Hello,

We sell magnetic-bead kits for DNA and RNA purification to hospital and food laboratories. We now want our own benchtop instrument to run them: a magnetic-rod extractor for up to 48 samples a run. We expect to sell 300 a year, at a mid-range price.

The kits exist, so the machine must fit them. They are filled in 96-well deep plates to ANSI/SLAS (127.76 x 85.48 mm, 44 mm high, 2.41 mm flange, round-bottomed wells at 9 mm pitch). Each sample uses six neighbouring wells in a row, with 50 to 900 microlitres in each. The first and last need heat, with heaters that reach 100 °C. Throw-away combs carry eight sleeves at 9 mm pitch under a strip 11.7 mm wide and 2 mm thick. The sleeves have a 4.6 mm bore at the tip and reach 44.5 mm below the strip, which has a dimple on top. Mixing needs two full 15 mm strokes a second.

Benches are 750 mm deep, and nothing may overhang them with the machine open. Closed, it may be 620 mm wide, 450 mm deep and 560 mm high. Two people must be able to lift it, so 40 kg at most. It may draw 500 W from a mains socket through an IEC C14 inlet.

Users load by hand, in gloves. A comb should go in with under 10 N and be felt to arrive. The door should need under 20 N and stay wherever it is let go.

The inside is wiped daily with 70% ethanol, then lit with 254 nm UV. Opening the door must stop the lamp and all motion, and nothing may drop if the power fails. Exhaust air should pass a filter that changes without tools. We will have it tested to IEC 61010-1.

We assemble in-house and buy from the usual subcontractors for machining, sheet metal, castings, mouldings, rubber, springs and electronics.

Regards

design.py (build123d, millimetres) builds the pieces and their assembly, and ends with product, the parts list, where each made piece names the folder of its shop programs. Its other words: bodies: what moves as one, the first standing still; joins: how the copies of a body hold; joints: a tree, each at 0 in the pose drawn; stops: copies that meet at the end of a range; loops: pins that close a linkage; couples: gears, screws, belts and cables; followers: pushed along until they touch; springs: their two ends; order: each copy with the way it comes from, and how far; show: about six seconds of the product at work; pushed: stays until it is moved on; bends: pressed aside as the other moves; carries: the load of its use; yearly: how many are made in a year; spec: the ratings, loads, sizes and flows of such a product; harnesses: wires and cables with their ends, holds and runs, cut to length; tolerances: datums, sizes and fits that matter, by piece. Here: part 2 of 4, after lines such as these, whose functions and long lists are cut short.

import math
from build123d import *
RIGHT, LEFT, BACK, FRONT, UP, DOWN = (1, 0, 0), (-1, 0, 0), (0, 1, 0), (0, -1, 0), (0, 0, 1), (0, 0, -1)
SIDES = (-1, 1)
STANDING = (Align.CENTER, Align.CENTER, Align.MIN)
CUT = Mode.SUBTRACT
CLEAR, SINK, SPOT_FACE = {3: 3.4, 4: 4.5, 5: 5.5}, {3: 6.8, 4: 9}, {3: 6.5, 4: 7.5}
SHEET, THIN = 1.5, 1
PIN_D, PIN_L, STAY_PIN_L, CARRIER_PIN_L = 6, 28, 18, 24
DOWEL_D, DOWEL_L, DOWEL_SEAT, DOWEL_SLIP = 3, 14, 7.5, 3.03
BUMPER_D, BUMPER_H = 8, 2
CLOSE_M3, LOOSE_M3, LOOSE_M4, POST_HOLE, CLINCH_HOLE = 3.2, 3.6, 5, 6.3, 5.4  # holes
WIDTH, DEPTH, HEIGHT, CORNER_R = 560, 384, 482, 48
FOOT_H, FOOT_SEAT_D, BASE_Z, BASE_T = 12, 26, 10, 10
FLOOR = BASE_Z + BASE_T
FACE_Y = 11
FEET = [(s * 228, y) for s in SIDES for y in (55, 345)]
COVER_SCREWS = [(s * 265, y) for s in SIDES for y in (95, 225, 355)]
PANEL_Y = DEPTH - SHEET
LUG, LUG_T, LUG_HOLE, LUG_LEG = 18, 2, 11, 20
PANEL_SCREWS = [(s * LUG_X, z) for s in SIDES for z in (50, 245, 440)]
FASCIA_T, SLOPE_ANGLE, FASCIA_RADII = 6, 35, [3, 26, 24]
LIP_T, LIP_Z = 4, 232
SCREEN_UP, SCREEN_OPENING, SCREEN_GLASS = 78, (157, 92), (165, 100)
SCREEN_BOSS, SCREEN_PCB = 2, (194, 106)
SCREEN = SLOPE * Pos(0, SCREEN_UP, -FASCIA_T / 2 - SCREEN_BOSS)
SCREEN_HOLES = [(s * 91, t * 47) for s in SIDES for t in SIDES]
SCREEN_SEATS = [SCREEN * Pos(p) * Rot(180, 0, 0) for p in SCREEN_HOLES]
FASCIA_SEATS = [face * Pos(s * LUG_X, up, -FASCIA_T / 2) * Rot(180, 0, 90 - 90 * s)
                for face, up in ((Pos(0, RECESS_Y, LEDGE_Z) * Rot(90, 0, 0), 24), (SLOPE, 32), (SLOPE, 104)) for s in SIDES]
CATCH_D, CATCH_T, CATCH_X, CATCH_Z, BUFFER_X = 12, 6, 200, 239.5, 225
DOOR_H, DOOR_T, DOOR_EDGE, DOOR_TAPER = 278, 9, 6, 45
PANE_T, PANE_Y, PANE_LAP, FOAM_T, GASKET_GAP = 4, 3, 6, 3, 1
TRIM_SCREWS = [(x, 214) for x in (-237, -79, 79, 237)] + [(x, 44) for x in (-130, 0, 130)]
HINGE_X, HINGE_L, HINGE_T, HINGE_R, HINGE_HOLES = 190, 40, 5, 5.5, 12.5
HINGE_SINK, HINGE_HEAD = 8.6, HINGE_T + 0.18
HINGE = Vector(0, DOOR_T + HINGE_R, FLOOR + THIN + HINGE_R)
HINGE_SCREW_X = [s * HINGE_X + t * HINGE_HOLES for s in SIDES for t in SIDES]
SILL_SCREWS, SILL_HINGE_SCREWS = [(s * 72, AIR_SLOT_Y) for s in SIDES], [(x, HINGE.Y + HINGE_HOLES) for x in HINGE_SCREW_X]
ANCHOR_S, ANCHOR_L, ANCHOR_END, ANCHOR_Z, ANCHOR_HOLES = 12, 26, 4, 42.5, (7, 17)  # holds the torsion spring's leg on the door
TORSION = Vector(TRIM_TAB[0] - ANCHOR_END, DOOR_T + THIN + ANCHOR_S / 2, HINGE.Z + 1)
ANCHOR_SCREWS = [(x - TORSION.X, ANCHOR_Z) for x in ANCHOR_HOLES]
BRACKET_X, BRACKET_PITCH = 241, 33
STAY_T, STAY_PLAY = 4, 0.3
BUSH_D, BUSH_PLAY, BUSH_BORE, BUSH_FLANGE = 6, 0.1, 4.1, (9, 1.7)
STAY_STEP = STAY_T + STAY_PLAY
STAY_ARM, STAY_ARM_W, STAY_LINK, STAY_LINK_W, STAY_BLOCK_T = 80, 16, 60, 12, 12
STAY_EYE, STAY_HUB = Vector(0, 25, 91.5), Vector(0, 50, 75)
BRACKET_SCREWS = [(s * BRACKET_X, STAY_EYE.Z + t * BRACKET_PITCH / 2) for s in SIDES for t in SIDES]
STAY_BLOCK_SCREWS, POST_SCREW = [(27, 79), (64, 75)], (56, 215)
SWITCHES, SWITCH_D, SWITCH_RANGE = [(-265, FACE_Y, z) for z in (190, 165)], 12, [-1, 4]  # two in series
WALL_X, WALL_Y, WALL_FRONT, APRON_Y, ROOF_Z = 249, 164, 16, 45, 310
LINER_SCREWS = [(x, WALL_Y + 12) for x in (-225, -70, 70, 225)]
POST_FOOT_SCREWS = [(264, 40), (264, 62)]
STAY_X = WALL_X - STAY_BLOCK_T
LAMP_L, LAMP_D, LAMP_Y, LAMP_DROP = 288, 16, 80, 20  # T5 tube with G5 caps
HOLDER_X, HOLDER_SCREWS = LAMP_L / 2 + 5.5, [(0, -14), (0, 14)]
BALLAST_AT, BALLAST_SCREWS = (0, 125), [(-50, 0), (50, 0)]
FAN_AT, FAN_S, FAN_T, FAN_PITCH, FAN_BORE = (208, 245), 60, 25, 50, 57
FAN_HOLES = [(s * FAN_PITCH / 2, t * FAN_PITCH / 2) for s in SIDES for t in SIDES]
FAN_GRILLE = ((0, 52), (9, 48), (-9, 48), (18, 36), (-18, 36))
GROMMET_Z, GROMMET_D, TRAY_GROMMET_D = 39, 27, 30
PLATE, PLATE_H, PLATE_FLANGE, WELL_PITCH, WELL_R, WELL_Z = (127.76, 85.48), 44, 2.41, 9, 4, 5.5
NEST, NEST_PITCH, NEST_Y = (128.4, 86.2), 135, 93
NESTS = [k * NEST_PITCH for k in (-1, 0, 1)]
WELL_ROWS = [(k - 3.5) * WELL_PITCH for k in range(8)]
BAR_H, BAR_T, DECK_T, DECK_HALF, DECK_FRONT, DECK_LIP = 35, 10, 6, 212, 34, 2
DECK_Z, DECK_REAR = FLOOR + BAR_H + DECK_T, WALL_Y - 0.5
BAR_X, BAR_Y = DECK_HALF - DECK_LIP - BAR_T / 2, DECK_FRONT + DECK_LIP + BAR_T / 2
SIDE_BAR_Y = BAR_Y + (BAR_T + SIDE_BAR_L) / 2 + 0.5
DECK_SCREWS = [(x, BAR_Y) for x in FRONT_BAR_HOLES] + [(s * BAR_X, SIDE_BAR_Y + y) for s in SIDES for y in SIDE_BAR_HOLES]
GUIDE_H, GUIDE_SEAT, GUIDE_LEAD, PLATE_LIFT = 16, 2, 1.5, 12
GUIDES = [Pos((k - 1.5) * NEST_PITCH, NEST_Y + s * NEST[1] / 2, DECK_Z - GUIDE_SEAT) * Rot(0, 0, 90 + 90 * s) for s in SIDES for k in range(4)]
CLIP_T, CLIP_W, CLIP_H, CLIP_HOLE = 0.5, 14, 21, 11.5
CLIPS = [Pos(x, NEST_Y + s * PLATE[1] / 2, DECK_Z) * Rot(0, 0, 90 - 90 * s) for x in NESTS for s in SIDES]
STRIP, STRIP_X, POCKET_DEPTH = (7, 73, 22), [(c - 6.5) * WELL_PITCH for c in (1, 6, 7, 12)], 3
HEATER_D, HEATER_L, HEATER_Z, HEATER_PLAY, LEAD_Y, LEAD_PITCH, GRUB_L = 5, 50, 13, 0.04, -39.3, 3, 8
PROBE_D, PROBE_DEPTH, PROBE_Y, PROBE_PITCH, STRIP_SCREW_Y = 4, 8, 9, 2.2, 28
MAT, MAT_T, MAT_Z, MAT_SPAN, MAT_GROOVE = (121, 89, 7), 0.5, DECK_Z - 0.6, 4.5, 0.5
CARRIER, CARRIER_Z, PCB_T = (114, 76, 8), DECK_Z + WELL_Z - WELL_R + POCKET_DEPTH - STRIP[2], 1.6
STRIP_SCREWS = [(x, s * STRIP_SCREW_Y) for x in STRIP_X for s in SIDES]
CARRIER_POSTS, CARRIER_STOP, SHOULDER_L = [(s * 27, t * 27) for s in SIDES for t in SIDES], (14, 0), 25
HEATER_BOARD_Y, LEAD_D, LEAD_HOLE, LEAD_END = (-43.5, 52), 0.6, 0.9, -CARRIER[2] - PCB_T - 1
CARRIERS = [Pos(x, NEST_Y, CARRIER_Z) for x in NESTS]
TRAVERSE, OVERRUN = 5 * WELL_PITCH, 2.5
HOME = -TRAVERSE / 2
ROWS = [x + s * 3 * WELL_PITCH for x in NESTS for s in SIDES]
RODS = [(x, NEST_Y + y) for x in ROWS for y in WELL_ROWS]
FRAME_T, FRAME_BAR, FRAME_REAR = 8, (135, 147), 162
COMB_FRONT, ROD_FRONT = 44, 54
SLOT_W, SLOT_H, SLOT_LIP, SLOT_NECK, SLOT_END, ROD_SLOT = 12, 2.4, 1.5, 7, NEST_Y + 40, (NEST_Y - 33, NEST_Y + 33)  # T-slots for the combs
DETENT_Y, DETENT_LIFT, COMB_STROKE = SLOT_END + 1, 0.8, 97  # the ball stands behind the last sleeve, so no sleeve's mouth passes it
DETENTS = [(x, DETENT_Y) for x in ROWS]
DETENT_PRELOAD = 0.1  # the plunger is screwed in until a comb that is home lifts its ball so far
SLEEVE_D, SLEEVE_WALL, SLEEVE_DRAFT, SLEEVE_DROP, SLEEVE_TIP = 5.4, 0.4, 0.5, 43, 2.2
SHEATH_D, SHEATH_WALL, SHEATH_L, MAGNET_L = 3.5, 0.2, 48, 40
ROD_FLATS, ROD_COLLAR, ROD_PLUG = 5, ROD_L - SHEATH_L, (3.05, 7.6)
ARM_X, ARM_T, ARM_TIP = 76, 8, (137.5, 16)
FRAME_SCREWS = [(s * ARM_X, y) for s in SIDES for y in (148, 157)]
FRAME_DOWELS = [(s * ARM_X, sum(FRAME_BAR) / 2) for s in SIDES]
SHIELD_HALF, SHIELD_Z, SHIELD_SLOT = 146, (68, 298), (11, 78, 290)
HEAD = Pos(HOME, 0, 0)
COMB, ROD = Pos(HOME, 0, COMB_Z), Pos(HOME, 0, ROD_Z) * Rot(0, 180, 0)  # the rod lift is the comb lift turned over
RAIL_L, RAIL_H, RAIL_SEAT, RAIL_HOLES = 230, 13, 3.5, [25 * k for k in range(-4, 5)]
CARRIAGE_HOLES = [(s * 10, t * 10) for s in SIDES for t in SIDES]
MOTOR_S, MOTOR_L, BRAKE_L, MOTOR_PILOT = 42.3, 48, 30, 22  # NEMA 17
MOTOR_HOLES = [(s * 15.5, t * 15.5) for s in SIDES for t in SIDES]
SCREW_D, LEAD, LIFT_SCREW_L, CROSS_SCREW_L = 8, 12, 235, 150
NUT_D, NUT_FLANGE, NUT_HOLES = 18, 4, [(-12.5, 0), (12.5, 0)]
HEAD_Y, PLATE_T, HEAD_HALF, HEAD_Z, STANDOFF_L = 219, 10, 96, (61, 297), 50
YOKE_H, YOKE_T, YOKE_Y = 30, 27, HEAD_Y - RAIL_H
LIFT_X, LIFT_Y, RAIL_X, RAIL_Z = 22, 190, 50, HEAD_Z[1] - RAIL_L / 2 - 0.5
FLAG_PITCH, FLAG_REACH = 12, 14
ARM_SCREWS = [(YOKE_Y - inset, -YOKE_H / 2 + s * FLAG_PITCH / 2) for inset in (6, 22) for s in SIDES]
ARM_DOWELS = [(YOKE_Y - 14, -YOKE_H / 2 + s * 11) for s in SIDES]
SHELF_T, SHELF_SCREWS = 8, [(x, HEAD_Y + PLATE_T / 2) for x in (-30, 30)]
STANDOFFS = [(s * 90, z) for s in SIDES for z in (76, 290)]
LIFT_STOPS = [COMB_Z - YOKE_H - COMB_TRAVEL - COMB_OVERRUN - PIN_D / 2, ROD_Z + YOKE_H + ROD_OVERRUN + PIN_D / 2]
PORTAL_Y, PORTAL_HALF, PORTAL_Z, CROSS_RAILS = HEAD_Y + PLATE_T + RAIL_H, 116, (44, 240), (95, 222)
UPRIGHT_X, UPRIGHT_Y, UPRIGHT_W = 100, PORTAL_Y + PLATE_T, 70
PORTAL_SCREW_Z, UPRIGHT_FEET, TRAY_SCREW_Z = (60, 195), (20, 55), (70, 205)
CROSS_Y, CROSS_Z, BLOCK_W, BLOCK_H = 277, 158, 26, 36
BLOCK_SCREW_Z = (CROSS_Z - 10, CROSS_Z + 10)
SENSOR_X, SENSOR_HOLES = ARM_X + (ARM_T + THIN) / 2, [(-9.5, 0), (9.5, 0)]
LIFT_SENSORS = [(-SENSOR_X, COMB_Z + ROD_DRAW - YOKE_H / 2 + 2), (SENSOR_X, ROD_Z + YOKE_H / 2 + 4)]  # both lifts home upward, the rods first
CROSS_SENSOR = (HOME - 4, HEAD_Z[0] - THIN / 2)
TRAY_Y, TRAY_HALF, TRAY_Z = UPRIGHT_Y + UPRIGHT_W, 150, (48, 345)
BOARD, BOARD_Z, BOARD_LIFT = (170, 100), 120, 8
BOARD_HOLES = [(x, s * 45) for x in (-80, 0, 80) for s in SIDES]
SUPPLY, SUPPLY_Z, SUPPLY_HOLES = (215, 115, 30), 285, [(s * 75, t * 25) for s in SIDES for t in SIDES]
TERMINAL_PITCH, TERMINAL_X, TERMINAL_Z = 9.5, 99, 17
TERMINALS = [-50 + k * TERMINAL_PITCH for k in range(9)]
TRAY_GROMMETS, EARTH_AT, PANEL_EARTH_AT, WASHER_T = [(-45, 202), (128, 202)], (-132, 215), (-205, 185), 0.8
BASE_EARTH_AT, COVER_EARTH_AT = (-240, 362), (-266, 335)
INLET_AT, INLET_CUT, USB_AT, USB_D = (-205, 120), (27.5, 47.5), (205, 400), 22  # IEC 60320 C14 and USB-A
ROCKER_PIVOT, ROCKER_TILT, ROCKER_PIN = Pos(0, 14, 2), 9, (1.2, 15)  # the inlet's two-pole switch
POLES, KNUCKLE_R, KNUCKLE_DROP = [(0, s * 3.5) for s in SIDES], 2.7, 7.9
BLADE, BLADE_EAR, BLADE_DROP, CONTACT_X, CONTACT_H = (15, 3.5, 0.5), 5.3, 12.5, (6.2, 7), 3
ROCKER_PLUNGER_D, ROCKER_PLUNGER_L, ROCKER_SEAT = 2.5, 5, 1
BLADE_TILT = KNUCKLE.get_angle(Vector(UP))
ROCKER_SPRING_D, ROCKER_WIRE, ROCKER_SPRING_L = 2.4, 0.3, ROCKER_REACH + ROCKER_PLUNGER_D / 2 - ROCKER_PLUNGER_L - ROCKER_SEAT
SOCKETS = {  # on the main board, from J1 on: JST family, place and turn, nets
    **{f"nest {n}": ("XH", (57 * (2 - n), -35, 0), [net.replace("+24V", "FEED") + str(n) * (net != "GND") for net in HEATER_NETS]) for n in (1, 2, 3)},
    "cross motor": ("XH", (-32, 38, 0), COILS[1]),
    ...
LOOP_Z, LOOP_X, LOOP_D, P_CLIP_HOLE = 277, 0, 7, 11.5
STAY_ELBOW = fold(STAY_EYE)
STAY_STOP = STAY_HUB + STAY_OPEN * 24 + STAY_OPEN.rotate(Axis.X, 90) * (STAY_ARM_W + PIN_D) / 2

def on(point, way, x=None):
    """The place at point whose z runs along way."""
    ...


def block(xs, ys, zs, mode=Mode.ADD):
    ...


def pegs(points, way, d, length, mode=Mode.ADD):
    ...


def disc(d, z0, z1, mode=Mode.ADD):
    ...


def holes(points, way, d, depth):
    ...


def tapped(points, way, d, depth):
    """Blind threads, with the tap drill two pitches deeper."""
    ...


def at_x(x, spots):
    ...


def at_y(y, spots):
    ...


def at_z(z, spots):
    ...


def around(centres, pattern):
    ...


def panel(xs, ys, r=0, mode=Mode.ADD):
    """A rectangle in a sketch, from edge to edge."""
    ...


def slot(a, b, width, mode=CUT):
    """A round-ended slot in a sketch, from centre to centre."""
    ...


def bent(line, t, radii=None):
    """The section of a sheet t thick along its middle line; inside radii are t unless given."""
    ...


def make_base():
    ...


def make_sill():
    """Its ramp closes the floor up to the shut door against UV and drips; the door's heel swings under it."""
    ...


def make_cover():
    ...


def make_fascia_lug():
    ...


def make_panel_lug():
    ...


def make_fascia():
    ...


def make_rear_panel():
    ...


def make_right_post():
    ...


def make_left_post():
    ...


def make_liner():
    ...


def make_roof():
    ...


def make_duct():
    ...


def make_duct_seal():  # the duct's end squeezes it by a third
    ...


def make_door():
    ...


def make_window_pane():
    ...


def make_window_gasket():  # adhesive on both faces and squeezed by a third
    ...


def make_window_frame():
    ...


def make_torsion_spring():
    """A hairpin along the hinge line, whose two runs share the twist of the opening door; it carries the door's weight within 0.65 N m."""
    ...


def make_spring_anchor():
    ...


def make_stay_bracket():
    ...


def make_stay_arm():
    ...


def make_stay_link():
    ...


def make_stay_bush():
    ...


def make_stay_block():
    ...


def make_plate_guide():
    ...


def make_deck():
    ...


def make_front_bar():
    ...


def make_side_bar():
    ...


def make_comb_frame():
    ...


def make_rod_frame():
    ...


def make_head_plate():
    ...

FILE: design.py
def make_motor_shelf():
    with BuildPart() as shelf:
        with BuildSketch():
            panel((-2 * LIFT_X, 2 * LIFT_X), (LIFT_Y - 20, HEAD_Y + PLATE_T), 2)
            for s in SIDES:
                slot((s * LIFT_X, 0), (s * LIFT_X, LIFT_Y), MOTOR_PILOT + 0.2)
        extrude(amount=SHELF_T)
        for d, depth in ((CLEAR[3], SHELF_T), (SPOT_FACE[3], SHELF_T / 2)):
            holes(around([(s * LIFT_X, LIFT_Y) for s in SIDES], MOTOR_HOLES), UP, d, depth)
        holes(SHELF_SCREWS, UP, CLEAR[5], SHELF_T)
    return shelf.part


def make_shield():
    width, low, high = SHIELD_SLOT
    with BuildPart() as shield:
        with BuildSketch(Plane.XZ):
            panel((-SHIELD_HALF, SHIELD_HALF), SHIELD_Z, 3)
            for s in SIDES:
                panel((s * ARM_X - width / 2, s * ARM_X + width / 2), (low, high), 1, CUT)
        extrude(amount=THIN)
        holes(at_y(0, STANDOFFS), FRONT, LOOSE_M3, THIN)
    return shield.part


def make_nut_block():
    with BuildPart() as nut_block:
        with BuildSketch(Plane.YZ):
            panel((HEAD_Y + PLATE_T, CROSS_Y + 8), (CROSS_Z - BLOCK_H / 2, CROSS_Z + BLOCK_H / 2))
            slot((DEPTH, CROSS_Z), (CROSS_Y, CROSS_Z), NUT_D + 0.4)
        extrude(amount=BLOCK_W / 2, both=True)
        holes([(BLOCK_W / 2, CROSS_Y, CROSS_Z + z) for z, _ in NUT_HOLES], LEFT, CLEAR[3], BLOCK_W)
        tapped([(0, HEAD_Y + PLATE_T, z) for z in BLOCK_SCREW_Z], BACK, 4, 8)
    return nut_block.part


def make_portal_plate():  # the window's ends stop the traverse
    reach = (TRAVERSE + BLOCK_W) / 2 + OVERRUN
    with BuildPart() as plate:
        with BuildSketch(Plane.XZ):
            panel((-PORTAL_HALF, PORTAL_HALF), PORTAL_Z, 3)
            panel((-reach, reach), (CROSS_Z - BLOCK_H / 2 - 6, CROSS_Z + BLOCK_H / 2 + 6), 5, CUT)
        extrude(amount=-PLATE_T)
        holes([(x, 0, z) for x in RAIL_HOLES for z in CROSS_RAILS], BACK, 3, PLATE_T)
        holes([(CROSS_SENSOR[0], 0, CROSS_SENSOR[1] + z) for z, _ in SENSOR_HOLES], BACK, 3, PLATE_T)
        holes([(s * UPRIGHT_X, 0, z) for s in SIDES for z in PORTAL_SCREW_Z], BACK, CLEAR[5], PLATE_T)
    return plate.part


def make_upright():
    with BuildPart() as upright:
        with BuildSketch(Plane.YZ):
            panel((UPRIGHT_Y, TRAY_Y), (FLOOR, PORTAL_Z[1]))
            slot((DEPTH, CROSS_Z), (CROSS_Y, CROSS_Z), MOTOR_PILOT + 0.2)
        extrude(amount=PLATE_T / 2, both=True)
        holes(at_x(-PLATE_T / 2, around([(CROSS_Y, CROSS_Z)], MOTOR_HOLES)), RIGHT, CLEAR[3], PLATE_T)
        tapped([(0, UPRIGHT_Y + y, FLOOR) for y in UPRIGHT_FEET], UP, 5, 13.5)
        tapped([(0, UPRIGHT_Y, z) for z in PORTAL_SCREW_Z], BACK, 5, 11.5)
        tapped([(0, TRAY_Y, z) for z in TRAY_SCREW_Z], FRONT, 4, 8)
    return upright.part


# ---- Electrics

def make_tray():
    with BuildPart() as tray:
        with BuildSketch(Plane.XZ):
            panel((-TRAY_HALF, TRAY_HALF), TRAY_Z, 5)
        extrude(amount=-LUG_T)
        holes(at_y(0, [(s * UPRIGHT_X, z) for s in SIDES for z in TRAY_SCREW_Z] + around([(0, SUPPLY_Z)], SUPPLY_HOLES)), BACK, LOOSE_M4, LUG_T)
        holes(at_y(0, around([(0, BOARD_Z)], BOARD_HOLES)), BACK, 4.2, LUG_T)
        holes(at_y(0, [EARTH_AT, (LOOP_X, LOOP_Z - P_CLIP_HOLE)]), BACK, 4, LUG_T)
        holes(at_y(0, TRAY_GROMMETS), BACK, TRAY_GROMMET_D, LUG_T)
    return tray.part


def make_main_board():
    with BuildPart() as board:
        Box(*BOARD, PCB_T, align=STANDING)
        holes(BOARD_HOLES, UP, CLOSE_M3, PCB_T)
    return board.part


# ---- Bought parts

def make_screw(standard, d, length):
    """ISO4762 cap, ISO7380 button or ISO10642 countersunk head; TAPPING has a pan head."""
    head, high, key = {"ISO4762": (1.5 * d + 1, d, 0.8 * d), "ISO7380": (1.9 * d, 0.55 * d, 0.65 * d),
                       "ISO10642": (2.24 * d, 0, 0.65 * d), "TAPPING": (1.9 * d, 0.8 * d, 0.6 * d)}[standard]
    with BuildPart() as screw:
        if high:
            disc(head, 0, high)
            chamfer(edges().group_by(Axis.Z)[-1], high * (0.1 if standard == "ISO4762" else 0.6))
        else:
            Cone(head / 2, d / 2, (head - d) / 2, rotation=(180, 0, 0), align=STANDING)
        disc(d, -length, 0)
        with BuildSketch(Plane.XY.offset(high)):
            RegularPolygon(key / 2, 6, major_radius=False)
        extrude(amount=-0.4 * d, mode=CUT)
    return screw.part


def make_round(*steps, bore=0, ease=0):
    """A round part from its steps (d, z0, z1)."""
    with BuildPart() as part:
        for step in steps:
            disc(*step)
        if ease:
            chamfer(edges().filter_by(GeomType.CIRCLE), ease)
        if bore:
            Hole(bore / 2)
    return part.part


def make_spring_pin(length):
    with BuildPart() as pin:
        add(make_round((PIN_D, 0, length), bore=3.6, ease=0.6))
        block((0, PIN_D), (-0.35, 0.35), (0, length), CUT)
    return pin.part


def make_nut(d, flats, high):
    with BuildPart() as nut:
        with BuildSketch():
            RegularPolygon(flats / 2, 6, major_radius=False)
            Circle(d / 2, mode=CUT)
        extrude(amount=high)
    return nut.part


def make_grommet(hole, t, bore, flange, lip):
    return make_round((flange, -t - lip, -t), (hole, -t, 0), (flange, 0, lip), bore=bore)


def make_standoff():
    with BuildPart() as standoff:
        add(make_nut(3, 5.5, STANDOFF_L))
        disc(3, -6, STANDOFF_L - 6)
    return standoff.part


def make_foot():  # its moulded-in washer is not drawn
    with BuildPart() as foot:
        Cone(10.5, 12.5, FOOT_H, align=STANDING)
        fillet(edges().group_by(Axis.Z)[0], 1.2)
        disc(5.3, 0, FOOT_H, CUT)
        disc(11, 0, FOOT_H - 3.4, CUT)
    return foot.part


def hinge_leaf(start, end):
    """A leaf that lies toward +y, with its barrel from start to end along the pin."""
    with BuildPart() as leaf:
        with BuildSketch(Plane.XY.offset(-HINGE_R)):
            panel((-HINGE_L / 2, HINGE_L / 2), (HINGE_R + 0.3, HINGE_L / 2), 2)
            panel((start, end), (0, HINGE_HOLES))
        extrude(amount=HINGE_T)
        pegs([(start, 0, 0)], RIGHT, 2 * HINGE_R, end - start)
        with Locations(*[(s * HINGE_HOLES, HINGE_HOLES, HINGE_T - HINGE_R) for s in SIDES]):
            CounterSinkHole(2.15, HINGE_SINK / 2, counter_sink_angle=90)
    return leaf.part


def make_fixed_leaf():
    with BuildPart() as leaf:
        add(hinge_leaf(-HINGE_L / 2, 4.8))
        pegs([(0, 0, 0)], RIGHT, 5, HINGE_L / 2)
    return leaf.part


def make_moving_leaf():
    with BuildPart() as leaf:
        add(hinge_leaf(-HINGE_L / 2, -5))
        holes([(0, 0, 0)], LEFT, 5.04, HINGE_L / 2)
    return leaf.part


def rail_section(play):
    w = 6 + play
    half = [(w, -play), (w, 3.6), (w - 1, 4.6), (w - 1, 5.4), (w, 6.4), (w, 8 + play)]
    Polygon(*half, *[(-y, z) for y, z in reversed(half)], align=None)


def make_rail():
    with BuildPart() as rail:
        with BuildSketch(Plane.YZ):
            rail_section(0)
        extrude(amount=RAIL_L / 2, both=True)
        with Locations(*[(x, 0, 8) for x in RAIL_HOLES]):
            CounterBoreHole(1.75, 3, 8 - RAIL_SEAT)
    return rail.part


def make_carriage():
    with BuildPart() as carriage:
        block((-16.2, 16.2), (-13.5, 13.5), (3, RAIL_H))
        block((-22.7, 22.7), (-13, 13), (3, RAIL_H - 0.5))
        with BuildSketch(Plane.YZ):
            rail_section(0.05)
        extrude(amount=23, both=True, mode=CUT)
        holes(at_z(RAIL_H, CARRIAGE_HOLES), DOWN, 3, 3.5)
    return carriage.part


def make_motor(length):
    """NEMA 17 body behind z = 0, with its socket toward +y."""
    with BuildPart() as motor:
        block((-MOTOR_S / 2, MOTOR_S / 2), (-MOTOR_S / 2, MOTOR_S / 2), (-length, 0))
        chamfer(edges().filter_by(Axis.Z), 4.5)
        disc(MOTOR_PILOT, 0, 2)
        disc(SCREW_D + 0.04, -40, 2, CUT)
        holes(MOTOR_HOLES, DOWN, 3, 4.5)
        block((-8, 8), (MOTOR_S / 2 - 6, MOTOR_S / 2), (3 - MOTOR_L, 9 - MOTOR_L), CUT)
    return motor.part


def make_ball_nut():
    with BuildPart() as nut:
        disc(31, 0, NUT_FLANGE)
        Box(31, 20, 2 * NUT_FLANGE, mode=Mode.INTERSECT)
        disc(NUT_D, -24, 0)
        disc(SCREW_D, -24, NUT_FLANGE, CUT)
        holes(NUT_HOLES, UP, 3, NUT_FLANGE)
    return nut.part


def make_home_sensor():
    with BuildPart() as sensor:
        block((-12.5, 12.5), (-3.5, 3.5), (0, 3))
        block((-6.5, 6.5), (-3.5, 3.5), (3, 11))
        block((-2.5, 2.5), (-3.5, 3.5), (3, 11), CUT)
        holes(SENSOR_HOLES, UP, CLEAR[3], 3)
    return sensor.part


def make_heater():
    with BuildPart() as heater:
        pegs([(0, -HEATER_L / 2, HEATER_Z)], BACK, HEATER_D - HEATER_PLAY, HEATER_L)
        for x in (-LEAD_PITCH / 2, LEAD_PITCH / 2):
            with BuildSketch(Plane.YZ.offset(x)):
                add(bent([(0, HEATER_Z), (LEAD_Y, HEATER_Z), (LEAD_Y, LEAD_END)], LEAD_D, [2]))
            extrude(amount=LEAD_D / 2, both=True)
    return heater.part


def make_probe():
    """A can in the strip, on leads long enough for a heat-sink clip while they are soldered."""
    with BuildPart() as probe:
        disc(PROBE_D, 0.5, PROBE_DEPTH - 0.3)
        pegs([(s * PROBE_PITCH / 2, 0, 0.5) for s in SIDES], DOWN, LEAD_D, 0.5 - LEAD_END)
    return probe.part


def make_rod_magnet():  # the magnet fills its sheath from the domed tip to the socket; its upper pole stays above the liquid
    with BuildPart() as magnet:
        with BuildSketch(Plane.XZ):
            slot((0, 0), (0, SHEATH_L - SHEATH_D / 2), SHEATH_D, Mode.ADD)
            panel((0, SHEATH_D), (0, SHEATH_L + 1), mode=Mode.INTERSECT)
        revolve()
        disc(SHEATH_D - 2 * SHEATH_WALL, 0, SHEATH_L - SHEATH_WALL - MAGNET_L, CUT)
    return magnet.part


def make_plunger():
    with BuildPart() as body:
        disc(4, 0, 9)
        disc(2.55, 0, 5, CUT)
        block((-3, 3), (-0.3, 0.3), (8.3, 9), CUT)
    return body.part


def make_plunger_ball():
    with BuildPart() as ball:
        with Locations((0, 0, 0.45)):
            Sphere(1.25)
    return ball.part


def make_deep_well_plate():  # the round well bottoms are drawn as facets
    with BuildPart() as bottom:
        for angle in (0, math.radians(65)):
            with BuildSketch(Plane.XY.offset(-WELL_R * math.sin(angle))):
                RegularPolygon(WELL_R * math.cos(angle), 6)
        loft(ruled=True)
    with BuildPart() as well:
        block((-4.1, 4.1), (-4.1, 4.1), (0.5, PLATE_H))
        with BuildSketch(Plane.XY.offset(0.5)):
            RegularPolygon(3.5, 6, major_radius=False)
        extrude(amount=-3.7, taper=28)
    with BuildPart() as plate:
        for inset, high, mode in ((0, PLATE_FLANGE, Mode.ADD), (1.7, PLATE_H, Mode.ADD), (2.7, WELL_Z, CUT)):
            with BuildSketch():
                RectangleRounded(PLATE[0] - 2 * inset, PLATE[1] - 2 * inset, 3.2 - inset)
            extrude(amount=high, mode=mode)
        with Locations((0, 0, WELL_Z)), GridLocations(WELL_PITCH, WELL_PITCH, 12, 8):
            add(bottom.part)
            add(well.part, mode=CUT)
    return plate.part


def make_comb():
    top = SLOT_LIP + 2
    length = top + SLEEVE_DROP - SLEEVE_TIP
    with BuildPart() as comb:
        with BuildSketch(Plane.XY.offset(SLOT_LIP)):
            slot((0, COMB_FRONT - 9), (0, SLOT_END + 0.15), SLOT_W - 0.3, Mode.ADD)
        extrude(amount=2)
        chamfer(edges().filter_by(Plane.XY), 0.5)
        with BuildSketch(Plane.XY.offset(SLOT_LIP)):  # the tab is too wide to go in first
            panel((-9, 9), (COMB_FRONT - 16, COMB_FRONT - 1), 2)
        extrude(amount=2)
        with Locations(*[(0, NEST_Y + y, SLEEVE_TIP - SLEEVE_DROP) for y in WELL_ROWS]):
            for wall, mode in ((0, Mode.ADD), (SLEEVE_WALL, CUT)):
                r, tip = SLEEVE_D / 2 - wall, SLEEVE_TIP - wall
                Cone(r, r + length * math.tan(math.radians(SLEEVE_DRAFT)), length, align=STANDING, mode=mode)
                Cone(r, r - 0.6 * tip, tip, rotation=(180, 0, 0), align=STANDING, mode=mode)
        chamfer([e for e in edges().group_by(Axis.Z)[-1] if e.is_closed], 0.4)
        with Locations((0, DETENT_Y, top)):
            Cone(0.92, 0.1, 0.82, rotation=(180, 0, 0), align=STANDING, mode=CUT)
    return comb.part


def make_uv_tube():
    with BuildPart() as tube:
        pegs([(-LAMP_L / 2, 0, 0)], RIGHT, LAMP_D, LAMP_L)
        pegs([(-LAMP_L / 2 - 7, 0, s * 2.4) for s in SIDES], RIGHT, 2.4, LAMP_L + 14)
    return tube.part


def make_lamp_holder():
    with BuildPart() as holder:
        block((-5, 5), (-9, 9), (-LAMP_DROP - 9, 0))
        block((-5, 5), (-18, 18), (-7, 0))
        disc(8, 0, 3)
        block((-5, 2), (-1.2, 1.2), (-LAMP_DROP - 9, 3.6 - LAMP_DROP), CUT)
        holes(HOLDER_SCREWS, DOWN, 3, 7)
    return holder.part


def make_ballast():
    with BuildPart() as ballast:
        block((-44, 44), (-15, 15), (0, 22))
        block((-55, 55), (-15, 15), (0, 2))
        holes(BALLAST_SCREWS, UP, CLEAR[3], 2)
    return ballast.part


def make_screen():
    with BuildPart() as screen:
        Box(*SCREEN_GLASS, FASCIA_T - 0.3, align=STANDING)
        Box(*SCREEN_PCB, PCB_T, rotation=(180, 0, 0), align=STANDING)
        block((-60, 60), (-35, 35), (-10, 0))
        holes(SCREEN_HOLES, DOWN, LOOSE_M3, PCB_T)
    return screen.part


def make_door_switch():
    with BuildPart() as switch:
        add(make_round((SWITCH_D + 3, 0, 1), (SWITCH_D, -24, 0), (SWITCH_D + 1, -SHEET - 1.1, -SHEET - 0.1)))
        disc(6.1, -12, 1, CUT)
    return switch.part


def make_supply():
    length, width, high = SUPPLY
    with BuildPart() as supply:
        block((-length / 2, length / 2 - 17), (-width / 2, width / 2), (0, high))
        block((0, length / 2), (-width / 2, width / 2), (0, 1.5))
        block((0, length / 2 - 2), (TERMINALS[0] - 5, TERMINALS[-1] + 5), (0, TERMINAL_Z))
        block((0, length / 2), (TERMINALS[0] - 5, TERMINALS[-1] + 5), (high - 1.5, high))  # terminal cover
        holes(SUPPLY_HOLES, UP, 4, 4.5)
        holes([(-70, 0, high)], DOWN, 60, 1)
    return supply.part


def make_inlet():
    w, h = INLET_CUT[0] / 2 - 0.2, INLET_CUT[1] / 2 - 0.2
    with BuildPart() as inlet:
        for size, depth in (((31, 51.5), 3), ((2 * w, 2 * h), -24)):
            with BuildSketch():
                RectangleRounded(*size, 2)
            extrude(amount=depth)
        block((-w - 0.8, w + 0.8), (-4, 4), (-SHEET - 2, -SHEET - 0.1))
        block((-12.3, 12.3), (-21.8, -5.2), (-13.5, 3), CUT)
        with Locations((-7, -15.5, -14), (7, -15.5, -14), (0, -11.5, -14)):
            Box(2, 4, 15.5, align=STANDING)
        with Locations(ROCKER_PIVOT):
            block((-9.6, 9.6), (-6.5, 6.5), (-BLADE_DROP - CONTACT_H, 1), CUT)
            Cylinder(ROCKER_PIN[0] / 2 + 0.03, ROCKER_PIN[1] + 0.4, rotation=(90, 0, 0), mode=CUT)
        with Locations(*within([ROCKER_PIVOT], POLES, -BLADE_DROP)):  # each blade rocks on a knife edge, between a rest and its contact
            Wedge(2, CONTACT_H, BLADE[1], 1, 0, 1, BLADE[1], rotation=(90, 0, 0), align=(Align.CENTER, Align.MAX, Align.CENTER))
            for s in SIDES:
                block([s * x for x in CONTACT_X], (-BLADE[1] / 2, BLADE[1] / 2), (-CONTACT_H, -CONTACT_X[1] * math.tan(math.radians(BLADE_TILT))))
    return inlet.part


def make_rocker():
    with BuildPart() as rocker:
        with BuildSketch(Plane.XZ):
            Polygon((-8.2, -3), (8.2, -3), (8.8, 3.2), (0, 1.8), (-8.8, 3.2), align=None)
            panel((-1.9, 1.9), (-KNUCKLE_DROP, 0))  # the stem holds a sprung plunger for each pole
            with Locations((0, -KNUCKLE_DROP)):
                Circle(KNUCKLE_R)
        extrude(amount=6.4, both=True)
        holes(at_z(-ROCKER_SEAT, POLES), DOWN, ROCKER_PLUNGER_D + 0.1, BLADE_DROP)
        Cylinder(ROCKER_PIN[0] / 2, ROCKER_PIN[1], rotation=(90, 0, 0))
    return rocker.part


def make_rocker_plunger():
    with BuildPart() as plunger:
        disc(ROCKER_PLUNGER_D, 0, ROCKER_PLUNGER_L)
        fillet(edges().group_by(Axis.Z)[-1], ROCKER_PLUNGER_D / 2)
    return plunger.part


def make_contact_blade():  # a see-saw whose ears take the rocker's knuckle; past the middle the plunger snaps it over
    with BuildPart() as blade:
        Box(*BLADE, align=STANDING)
        with Locations(*[(s * (KNUCKLE_R + 0.03 + BLADE[2] / 2), 0) for s in SIDES]):
            Box(BLADE[2], BLADE[1], BLADE_EAR, align=STANDING)
    return blade.part


def make_usb_socket():
    with BuildPart() as socket:
        add(make_round((USB_D + 4, 0, 2), (USB_D, -22, 0), (USB_D + 1, -SHEET - 1.1, -SHEET - 0.1)))
        block((-6.25, 6.25), (-2.55, 2.55), (-8, 2), CUT)
    return socket.part


def make_fan():
    with BuildPart() as fan:
        with BuildSketch():
            RectangleRounded(FAN_S, FAN_S, 4)
            Circle(FAN_BORE / 2, mode=CUT)
        extrude(amount=FAN_T)
        disc(31, 0, 3)
        with PolarLocations(FAN_BORE / 4, 3):
            Box(FAN_BORE / 2 + 1, 4, 3, align=STANDING)
        holes(FAN_HOLES, UP, 4.3, FAN_T)
    return fan.part


def make_fan_rotor():
    with BuildPart() as rotor:
        disc(31, 3.1, FAN_T - 1)
        with Locations((0, 0, 14)), PolarLocations(19.5, 7):
            Box(14, 1, 19, rotation=(40, 0, 0))
    return rotor.part


def make_filter():
    with BuildPart() as holder:
        with BuildSketch():
            RectangleRounded(FAN_S + 4, FAN_S + 4, 5)
            Circle(FAN_BORE / 2, mode=CUT)
        extrude(amount=4)
        disc(FAN_BORE + 1.2, 0, 2, CUT)
        holes(FAN_HOLES, UP, 5, 4)
    return holder.part


def make_filter_cap():
    """It carries the pad and unsnaps from the holder, whose screws stay in."""
    with BuildPart() as cap:
        add(make_round((FAN_S, 4, 10), (FAN_BORE - 0.2, 0.5, 4), (FAN_BORE + 0.8, 1, 2)))
        disc(FAN_BORE - 2.6, 0, 8, CUT)
        with BuildSketch():
            for x, length in FAN_GRILLE:
                with Locations((x, 0)):
                    SlotOverall(length, 6, rotation=90)
        extrude(amount=10, mode=CUT)
    return cap.part


def make_p_clip():
    with BuildPart() as clip:
        pegs([(0, -5, LOOP_D / 2 + 1.2)], BACK, LOOP_D + 2.4, 10)
        block((0, P_CLIP_HOLE + 5), (-5, 5), (0, 2.4))
        holes([(0, -5, LOOP_D / 2 + 1.2)], BACK, LOOP_D, 10)
        holes([(P_CLIP_HOLE, 0)], UP, 4.4, 3)
    return clip.part


def make_tie_mount():
    with BuildPart() as mount:
        Box(12.5, 12.5, 1, align=STANDING)
        Box(7, 5, 3.5, align=STANDING)
        block((-2, 2), (-3, 3), (1, 2.5), CUT)
    return mount.part


# ---- Where each copy stands

def facing(way, points):
    return [on(p, way) for p in points]


def within(frames, spots, z=0, way=UP):
    """The same spots in each of several frames."""
    return [frame * on((x, y, z), way) for frame in frames for x, y in spots]


def stay_places(inset, point, toward=None, way=-1):
    """One place on each side of the chamber, inset from the stay blocks, its z toward the middle."""
    return [on(point + Vector(s * (STAY_X - inset), 0, 0), (s * way, 0, 0), toward and toward - point) for s in SIDES]


LIFTS = [COMB, ROD]
NEST_FLOORS = [Pos(x, NEST_Y, FLOOR) for x in NESTS]
TRAY_BACK, HEAD_BACK, ROOF_TOP = TRAY_Y + LUG_T, HEAD_Y + PLATE_T, ROOF_Z + THIN
TIES = {  # the piece that a tie mount sticks to, where, the way it faces, and the way of its bundle
    **{f"{name} {end}": ("Base-1", (-SOCKETS[name][1][0], y, FLOOR), UP, BACK) for name in ("nest 1", "nest 2", "nest 3") for end, y in (("front", 240), ("rear", 335))},
    "cross sensor": ("Base-1", (CROSS_SENSOR[0], 300, FLOOR), UP, BACK), "earth": ("Base-1", (-180, 352, FLOOR), UP, LEFT),
    "cross motor": ("Tray-1", (80, TRAY_BACK, 185), BACK, RIGHT), "fan": ("Tray-1", (130, TRAY_BACK, 146), BACK, RIGHT),
    "screen low": ("Tray-1", (125, TRAY_BACK, 245), BACK, UP), "screen high": ("Tray-1", (125, TRAY_BACK, 330), BACK, UP),
    "chamber": ("Tray-1", (-135, TRAY_BACK, 70), BACK, LEFT), "mains": ("Tray-1", (-140, TRAY_BACK, 170), BACK, UP), "earth high": ("Tray-1", (-140, TRAY_BACK, 120), BACK, UP),
    "head rear": ("Tray-1", (-45, TRAY_Y, 240), FRONT, UP), "head": ("Head plate-1", (-35, HEAD_BACK, LOOP_Z), BACK, LEFT),
    "comb sensor": ("Head plate-1", (-108, HEAD_Y, 275), FRONT, UP), "rod sensor": ("Motor shelf-1", (-12, HEAD_Y - 0.5, HEAD_Z[1] + SHELF_T), UP, RIGHT),
    "wall": ("Liner-1", (-215, WALL_Y + THIN, 130), BACK, UP), "wall top": ("Liner-1", (-215, WALL_Y + THIN, 270), BACK, UP),
    "floor": ("Base-1", (-195, 240, FLOOR), UP, FRONT), "side wall": ("Liner-1", (-WALL_X - THIN, 125, SWITCHES[0][2]), LEFT, FRONT),
    "ballast": ("Roof-1", (-170, BALLAST_AT[1], ROOF_TOP), UP, RIGHT), "screen": ("Roof-1", (125, 150, ROOF_TOP), UP, FRONT), "usb": ("Roof-1", (175, 150, ROOF_TOP), UP, FRONT),
}
AT = {
    "Foot": facing(UP, FEET),
    "Cover nut": facing(UP, at_z(FLOOR + SHEET, COVER_SCREWS)),
    "Post nut": [on((s * (WALL_X + THIN + SHEET), *POST_SCREW), (s, 0, 0)) for s in SIDES],
    "Fascia lug": FASCIA_SEATS,
    "Panel lug": [on((x, PANEL_Y, z), FRONT, (x, 0, 0)) for x, z in PANEL_SCREWS],
    "Fascia insert": FASCIA_SEATS + SCREEN_SEATS,
    "Catch magnet": facing(BACK, [(s * CATCH_X, y, CATCH_Z) for y in (FACE_Y + LIP_T, DOOR_T - CATCH_T) for s in SIDES]),
    "Door buffer": facing(BACK, [(s * BUFFER_X, FACE_Y, CATCH_Z) for s in SIDES]),
    "Hinge fixed leaf": [Pos(HINGE) * Pos(s * HINGE_X, 0) for s in SIDES],
    "Hinge moving leaf": [Pos(HINGE) * on((s * HINGE_X, 0, 0), BACK, LEFT) for s in SIDES],
    "Stay bracket": [Pos(s * BRACKET_X, 0, STAY_EYE.Z) * Rot(0, 90 - 90 * s, 0) for s in SIDES],
    "Stay block": [Pos(x, 0) for x in (-WALL_X, STAY_X)],
    "Stay stop pin": stay_places(-STAY_BLOCK_T, STAY_STOP, STAY_STOP + DOWN),
    "Stay arm": stay_places(STAY_PLAY, STAY_HUB, STAY_ELBOW),

    "Stay link": stay_places(STAY_STEP + STAY_PLAY / 2, STAY_EYE, STAY_ELBOW),
    "Stay bush": stay_places(0, STAY_HUB) + stay_places(STAY_STEP, STAY_ELBOW) + stay_places(2 * STAY_STEP, STAY_EYE, way=1),
    "Side bar": [Pos(s * BAR_X, SIDE_BAR_Y, FLOOR) * Rot(0, 0, 90) for s in SIDES],
    "Plate guide": GUIDES,
    "Plate clip": CLIPS,
    "Deep-well plate": [Pos(x, NEST_Y, DECK_Z) for x in NESTS],
    "Spill mat": [Pos(x, NEST_Y, MAT_Z) for x in NESTS],
    "Heater carrier": CARRIERS,
    "Heater board": [c * Pos(0, 0, -CARRIER[2]) * Rot(0, 180, 0) for c in CARRIERS],
    "Heater strip": [c * Pos(x, 0) for c in CARRIERS for x in STRIP_X],
    "Thermistor": within(CARRIERS, [(x, -PROBE_Y) for x in STRIP_X]),
    "Thermal fuse": within(CARRIERS, [(x, PROBE_Y) for x in STRIP_X]),
    "Heater set screw": within(CARRIERS, [(x, 0) for x in STRIP_X], HEATER_Z - (HEATER_D - HEATER_PLAY) / 2 - GRUB_L, DOWN),
    "Heater spring": within(NEST_FLOORS, CARRIER_POSTS),
    "Carrier stop pin": within(NEST_FLOORS, [CARRIER_STOP], -BASE_T),
    "Upright": [Pos(s * UPRIGHT_X, 0) for s in SIDES],
    "Cross rail": [on((0, PORTAL_Y, z), FRONT, RIGHT) for z in CROSS_RAILS],
    "Cross carriage": [HEAD * on((s * RAIL_X, PORTAL_Y, z), FRONT, RIGHT) for s in SIDES for z in CROSS_RAILS],
    "Lift rail": [HEAD * on((s * RAIL_X, HEAD_Y, RAIL_Z), FRONT, UP) for s in SIDES],
    "Lift carriage": [lift * on((s * RAIL_X, HEAD_Y, -YOKE_H / 2), FRONT, UP) for lift in LIFTS for s in SIDES],
    "Lift stop pin": [HEAD * on((0, HEAD_Y + PLATE_T, z), FRONT, gap) for z, gap in zip(LIFT_STOPS, (DOWN, UP))],
    "Lift motor": [HEAD * on((s * LIFT_X, LIFT_Y, HEAD_Z[1] + SHELF_T), DOWN, LEFT) for s in SIDES],
    "Lift ball nut": [lift * on((-LIFT_X, LIFT_Y, -YOKE_H), DOWN, RIGHT) for lift in LIFTS],
    "Cross motor": [on((UPRIGHT_X + PLATE_T / 2, CROSS_Y, CROSS_Z), LEFT, FRONT)],
    "Cross ball nut": [HEAD * on((BLOCK_W / 2, CROSS_Y, CROSS_Z), RIGHT, UP)],
    "Yoke": LIFTS,
    "Arm": [lift * Pos(s * ARM_X, 0) for lift in LIFTS for s in SIDES],
    "Home flag": [lift * on((-ARM_X - ARM_T / 2, ARM_SCREWS[0][0], -YOKE_H / 2), LEFT, UP) for lift in LIFTS] + [HEAD * on((0, HEAD_Y + PLATE_T / 2, HEAD_Z[0]), DOWN, LEFT)],
    "Home sensor": [HEAD * on((x, HEAD_Y, z), FRONT, (x, 0, 0)) for x, z in LIFT_SENSORS] + [on(at_y(PORTAL_Y, [CROSS_SENSOR])[0], FRONT, DOWN)],
    "Shield standoff": [HEAD * on(p, FRONT) for p in at_y(HEAD_Y, STANDOFFS)],
    "Arm dowel": [lift * on((s * (ARM_X + ARM_T / 2), *p), (-s, 0, 0)) for lift in LIFTS for s in SIDES for p in ARM_DOWELS],
    "Frame dowel": within(LIFTS, FRAME_DOWELS, FRAME_T, DOWN),
    "Magnet rod": within([ROD], RODS, FRAME_T),
    "Rod magnet": within([ROD], RODS, FRAME_T + ROD_COLLAR),
    "Bumper": within([COMB], [(x, sum(FRAME_BAR) / 2) for x in NESTS[::2]], FRAME_T, DOWN),
    "Ball plunger": within([COMB], DETENTS, SLOT_LIP + SLOT_H - DETENT_PRELOAD),
    "Comb": [COMB * Pos(x, 0) for x in ROWS],
    "Lamp holder": [on((s * HOLDER_X, LAMP_Y, ROOF_Z), UP, (s, 0, 0)) for s in SIDES],
    "Ballast nut": facing(DOWN, at_z(ROOF_Z, around([BALLAST_AT], BALLAST_SCREWS))),
    "Wall grommet": facing(FRONT, [(x, WALL_Y, GROMMET_Z) for x in NESTS]),
    "Tray grommet": facing(FRONT, at_y(TRAY_Y, TRAY_GROMMETS)),
    "Board standoff": facing(BACK, at_y(TRAY_Y, around([(0, BOARD_Z)], BOARD_HOLES))),
    "Main board": [on((0, TRAY_Y + BOARD_LIFT, BOARD_Z), BACK, LEFT)],
    "Power supply": [on((0, TRAY_BACK, SUPPLY_Z), BACK, LEFT)],
    "Earth stud": facing(BACK, at_y(TRAY_Y, [EARTH_AT])) + facing(FRONT, at_y(DEPTH, [PANEL_EARTH_AT])) + [Pos(*COVER_EARTH_AT, FLOOR)],
    "Earth washer": facing(BACK, at_y(TRAY_BACK, [EARTH_AT])) + facing(FRONT, at_y(PANEL_Y, [PANEL_EARTH_AT])) + [Pos(*COVER_EARTH_AT, FLOOR + SHEET), Pos(*BASE_EARTH_AT, FLOOR)],
    "Cable clip": [on((LOOP_X, HEAD_Y + PLATE_T, LOOP_Z), BACK, DOWN), on((LOOP_X, TRAY_Y, LOOP_Z), FRONT, DOWN)],
    "Clip stud": [on((LOOP_X, TRAY_BACK, LOOP_Z - P_CLIP_HOLE), FRONT)],
    "Clip nut": [on((LOOP_X, TRAY_Y - 2.4, LOOP_Z - P_CLIP_HOLE), FRONT)],
    "Mains inlet": [on(at_y(DEPTH, [INLET_AT])[0], BACK, LEFT)],
    "USB socket": [on(at_y(DEPTH, [USB_AT])[0], BACK, LEFT)],
    "Fan": [on(at_y(PANEL_Y, [FAN_AT])[0], FRONT, RIGHT)],
    "Exhaust filter": [on(at_y(DEPTH, [FAN_AT])[0], BACK, LEFT)],
    "Door switch": facing(FRONT, SWITCHES),
    "Tie mount": [on(*row[1:]) for row in TIES.values()],
}
AT |= {"Earth nut": within(AT["Earth washer"][:3], [(0, 0)], WASHER_T), "Panel nut": within(AT["Panel lug"], [(0, 0)], LUG_T)}
AT |= {"Cartridge heater": AT["Heater strip"], "Shoulder screw": AT["Heater spring"], "Plunger ball": within(AT["Ball plunger"], [(0, 0)], DETENT_PRELOAD), "Lift ball screw": AT["Lift motor"], "Switch plunger": AT["Door switch"]}
MAINS_SWITCH = AT["Mains inlet"][0] * ROCKER_PIVOT
ROCKER = MAINS_SWITCH * Rot(0, -ROCKER_TILT, 0)
AT |= {"Rocker spring": within([ROCKER], POLES, -ROCKER_SEAT, DOWN), "Rocker plunger": within([ROCKER], POLES, -ROCKER_SEAT - ROCKER_SPRING_L, DOWN),
       "Contact blade": [edge * Rot(0, BLADE_TILT, 0) for edge in within([MAINS_SWITCH], POLES, -BLADE_DROP)]}

CAP, BUTTON, SUNK = "ISO4762", "ISO7380", "ISO10642"
SCREWS = {  # standard, thread, length, places
    "Foot screw": (CAP, 5, 10, facing(DOWN, at_z(FOOT_H - 3.4, FEET))),
    "Cover screw": (CAP, 4, 14, facing(DOWN, at_z(BASE_Z, COVER_SCREWS))),
    "Panel screw": (BUTTON, 4, 6, facing(BACK, at_y(DEPTH, PANEL_SCREWS))),
    "Fascia screw": (BUTTON, 3, 5, within(FASCIA_SEATS, [(0, 0)], LUG_T)),
    "Screen screw": (BUTTON, 3, 5, within(SCREEN_SEATS, [(0, 0)], PCB_T)),
    "Liner screw": (BUTTON, 4, 8, facing(UP, at_z(FLOOR + THIN, LINER_SCREWS))),
    "Post foot screw": (BUTTON, 4, 8, facing(UP, [(s * x, y, FLOOR + SHEET) for s in SIDES for x, y in POST_FOOT_SCREWS])),
    "Post screw": (BUTTON, 4, 6, [on((s * WALL_X, *POST_SCREW), (-s, 0, 0)) for s in SIDES]),
    "Window screw": (BUTTON, 3, 6, facing(BACK, at_y(DOOR_T + THIN, TRIM_SCREWS))),
    "Bracket screw": (BUTTON, 3, 10, facing(BACK, at_y(DOOR_T + THIN + STAY_T, BRACKET_SCREWS))),
    "Door hinge screw": (SUNK, 4, 10, facing(BACK, [(x, DOOR_T + HINGE_HEAD, HINGE.Z + HINGE_HOLES) for x in HINGE_SCREW_X])),
    "Sill hinge screw": (SUNK, 4, 16, facing(UP, at_z(FLOOR + THIN + HINGE_HEAD, SILL_HINGE_SCREWS))),
    "Sill screw": (BUTTON, 4, 8, facing(UP, at_z(FLOOR + THIN, SILL_SCREWS))),
    "Anchor screw": (CAP, 4, 18, facing(BACK, at_y(DOOR_T + THIN + ANCHOR_S, ANCHOR_SCREWS))),
    "Stay block screw": (CAP, 4, 10, [on((s * (WALL_X + THIN + SHEET), *p), (s, 0, 0)) for s in SIDES for p in STAY_BLOCK_SCREWS]),
    "Hub screw": (BUTTON, 4, 12, within(AT["Stay bush"][:2], [(0, 0)], STAY_STEP + BUSH_FLANGE[1])),
    "Stay screw": (BUTTON, 4, 10, within(AT["Stay bush"][2:], [(0, 0)], STAY_STEP + BUSH_FLANGE[1])),
    "Deck screw": (SUNK, 4, 50, facing(UP, at_z(DECK_Z, DECK_SCREWS))),
    "Guide screw": (SUNK, 3, 10, within(GUIDES, [(0, 0)], GUIDE_SEAT - DECK_T, DOWN)),
    "Plate clip screw": (BUTTON, 3, 6, within(CLIPS, [(0, CLIP_HOLE)], CLIP_T)),
    "Strip screw": (CAP, 3, 16, within(AT["Heater board"], STRIP_SCREWS, PCB_T)),
    "Upright screw": (CAP, 5, 20, facing(DOWN, [(s * UPRIGHT_X, UPRIGHT_Y + y, BASE_Z) for s in SIDES for y in UPRIGHT_FEET])),
    "Portal screw": (CAP, 5, 20, facing(FRONT, [(s * UPRIGHT_X, PORTAL_Y, z) for s in SIDES for z in PORTAL_SCREW_Z])),
    "Cross rail screw": (CAP, 3, 8, within(AT["Cross rail"], [(x, 0) for x in RAIL_HOLES], RAIL_SEAT)),
    "Lift rail screw": (CAP, 3, 8, within(AT["Lift rail"], [(x, 0) for x in RAIL_HOLES], RAIL_SEAT)),
    "Head screw": (CAP, 3, 8, within(AT["Cross carriage"], CARRIAGE_HOLES, RAIL_H + PLATE_T / 2)),
    "Yoke screw": (CAP, 3, 30, within(AT["Lift carriage"], CARRIAGE_HOLES, RAIL_H + YOKE_T)),
    "Nut block screw": (CAP, 4, 16, facing(FRONT, [(HOME, HEAD_Y, z) for z in BLOCK_SCREW_Z])),
    "Shelf screw": (CAP, 5, 16, within([HEAD], SHELF_SCREWS, HEAD_Z[1] + SHELF_T)),
    "Lift motor screw": (CAP, 3, 8, within(AT["Lift motor"], MOTOR_HOLES, SHELF_T / 2)),
    "Cross motor screw": (CAP, 3, 14, within(AT["Cross motor"], MOTOR_HOLES, PLATE_T)),
    "Lift nut screw": (CAP, 3, 35, within(AT["Lift ball nut"], NUT_HOLES, -YOKE_H, DOWN)),
    "Cross nut screw": (CAP, 3, 30, within(AT["Cross ball nut"], NUT_HOLES, -BLOCK_W, DOWN)),
    "Arm screw": (CAP, 4, 14, [lift * on((s * (ARM_X + ARM_T / 2) - THIN * (s < 0 and p in ARM_SCREWS[:2]), *p), (s, 0, 0)) for lift in LIFTS for s in SIDES for p in ARM_SCREWS]),
    "Flag screw": (BUTTON, 4, 8, within(AT["Home flag"][2:], [(s * FLAG_PITCH / 2, 0) for s in SIDES], THIN)),
    "Sensor screw": (CAP, 3, 8, within(AT["Home sensor"], SENSOR_HOLES, 3)),
    "Shield screw": (BUTTON, 3, 6, within(AT["Shield standoff"], [(0, 0)], STANDOFF_L + THIN)),
    "Frame screw": (CAP, 4, 10, within(LIFTS, FRAME_SCREWS, FRAME_T - 4.2)),
    "Holder screw": (BUTTON, 3, 8, within(AT["Lamp holder"], HOLDER_SCREWS, THIN)),
    "Ballast screw": (CAP, 3, 6, facing(UP, at_z(ROOF_Z + THIN + 2, around([BALLAST_AT], BALLAST_SCREWS)))),
    "Tray screw": (BUTTON, 4, 8, facing(BACK, [(s * UPRIGHT_X, TRAY_BACK, z) for s in SIDES for z in TRAY_SCREW_Z])),
    "Supply screw": (BUTTON, 4, 6, within(AT["Power supply"], SUPPLY_HOLES, -LUG_T, DOWN)),
    "Board screw": (BUTTON, 3, 6, within(AT["Main board"], BOARD_HOLES, PCB_T)),
    "Cable clip screw": (BUTTON, 4, 8, within(AT["Cable clip"][:1], [(P_CLIP_HOLE, 0)], 2.4)),
    "Earth screw": (BUTTON, 4, 8, within(AT["Earth washer"][3:], [(0, 0)], WASHER_T)),
    "Fan screw": ("TAPPING", 4.8, 16, within(AT["Exhaust filter"], FAN_HOLES, 4)),
}
AT |= {name: row[3] for name, row in SCREWS.items()}


def placed(name, piece=None):
    piece = piece or make_screw(*SCREWS[name][:3])
    return [place * piece for place in AT[name]]


if __name__ == "__main__":
    rail, carriage, nut, stud = make_rail(), make_carriage(), make_nut(4, 7, 3.2), make_round((4, 0, 10))
    probe, dowel = make_probe(), make_round((DOWEL_D, 0, DOWEL_L), ease=0.3)
    bumper = Cone(0.42 * BUMPER_D, BUMPER_D / 2, BUMPER_H, align=(Align.CENTER, Align.CENTER, Align.MAX))
    clinch_nut = make_round((5.4, -0.9, 0), (7.9, 0, 2), bore=4)
    assembly = Compound(children=[
        Pos(0, 0, BASE_Z) * make_base(),  # Base-1
        Pos() * make_sill(),  # Sill-1
        Pos() * make_cover(),  # Cover-1
        Pos() * make_fascia(),  # Fascia-1
        SCREEN * make_screen(),  # Touchscreen-1
        Pos(0, PANEL_Y) * make_rear_panel(),  # Rear panel-1
        Pos() * make_left_post(),  # Left post-1
        Pos() * make_right_post(),  # Right post-1
        Pos() * make_liner(),  # Liner-1
        Pos() * make_roof(),  # Roof-1
        on(at_y(WALL_Y + THIN, [FAN_AT])[0], BACK) * make_duct(),  # Duct-1
        AT["Fan"][0] * Pos(0, 0, FAN_T) * make_duct_seal(),  # Duct seal-1
        Pos() * make_door(),  # Door-1
        Pos(0, DOOR_T - PANE_T) * make_window_pane(),  # Window pane-1
        Pos(0, PANE_Y) * make_window_gasket(),  # Window gasket-1
        Pos(0, DOOR_T) * make_window_frame(),  # Window frame-1
        Pos() * make_torsion_spring(),  # Torsion spring-1
        Pos(-TORSION.X, TORSION.Y, ANCHOR_Z) * make_spring_anchor(),  # Spring anchor-1
        Pos() * make_deck(),  # Deck-1
        Pos(0, BAR_Y, FLOOR) * make_front_bar(),  # Front bar-1
        Pos(0, PORTAL_Y) * make_portal_plate(),  # Portal plate-1
        Pos(HOME, HEAD_Y) * make_head_plate(),  # Head plate-1
        Pos(HOME, 0, HEAD_Z[1]) * make_motor_shelf(),  # Motor shelf-1
        HEAD * make_nut_block(),  # Nut block-1
        Pos(HOME, HEAD_Y - STANDOFF_L) * make_shield(),  # Shield-1
        COMB * make_comb_frame(),  # Comb frame-1
        ROD * make_rod_frame(),  # Rod frame-1
        Pos(0, TRAY_Y) * make_tray(),  # Tray-1
        Pos(0, LAMP_Y, ROOF_Z - LAMP_DROP) * make_uv_tube(),  # UV lamp-1
        Pos(*BALLAST_AT, ROOF_Z + THIN) * make_ballast(),  # Ballast-1
        AT["Cross motor"][0] * make_round((SCREW_D, -40, CROSS_SCREW_L)),  # Cross ball screw-1
        AT["Fan"][0] * make_fan_rotor(),  # Fan rotor-1
        AT["Exhaust filter"][0] * make_filter_cap(),  # Filter cap-1
        ROCKER * make_rocker(),  # Mains rocker-1
        *placed("Switch plunger", make_round((6, -11, FACE_Y - DOOR_T), ease=0.8)),  # Switch plunger
        *placed("Fascia lug", make_fascia_lug()),  # Fascia lug
        *placed("Panel lug", make_panel_lug()),  # Panel lug
        *placed("Stay bracket", make_stay_bracket()),  # Stay bracket
        *placed("Stay block", make_stay_block()),  # Stay block
        *placed("Stay arm", make_stay_arm()),  # Stay arm
        *placed("Stay link", make_stay_link()),  # Stay link
        *placed("Stay bush", make_stay_bush()),  # Stay bush
        *placed("Side bar", make_side_bar()),  # Side bar
        *placed("Plate guide", make_plate_guide()),  # Plate guide
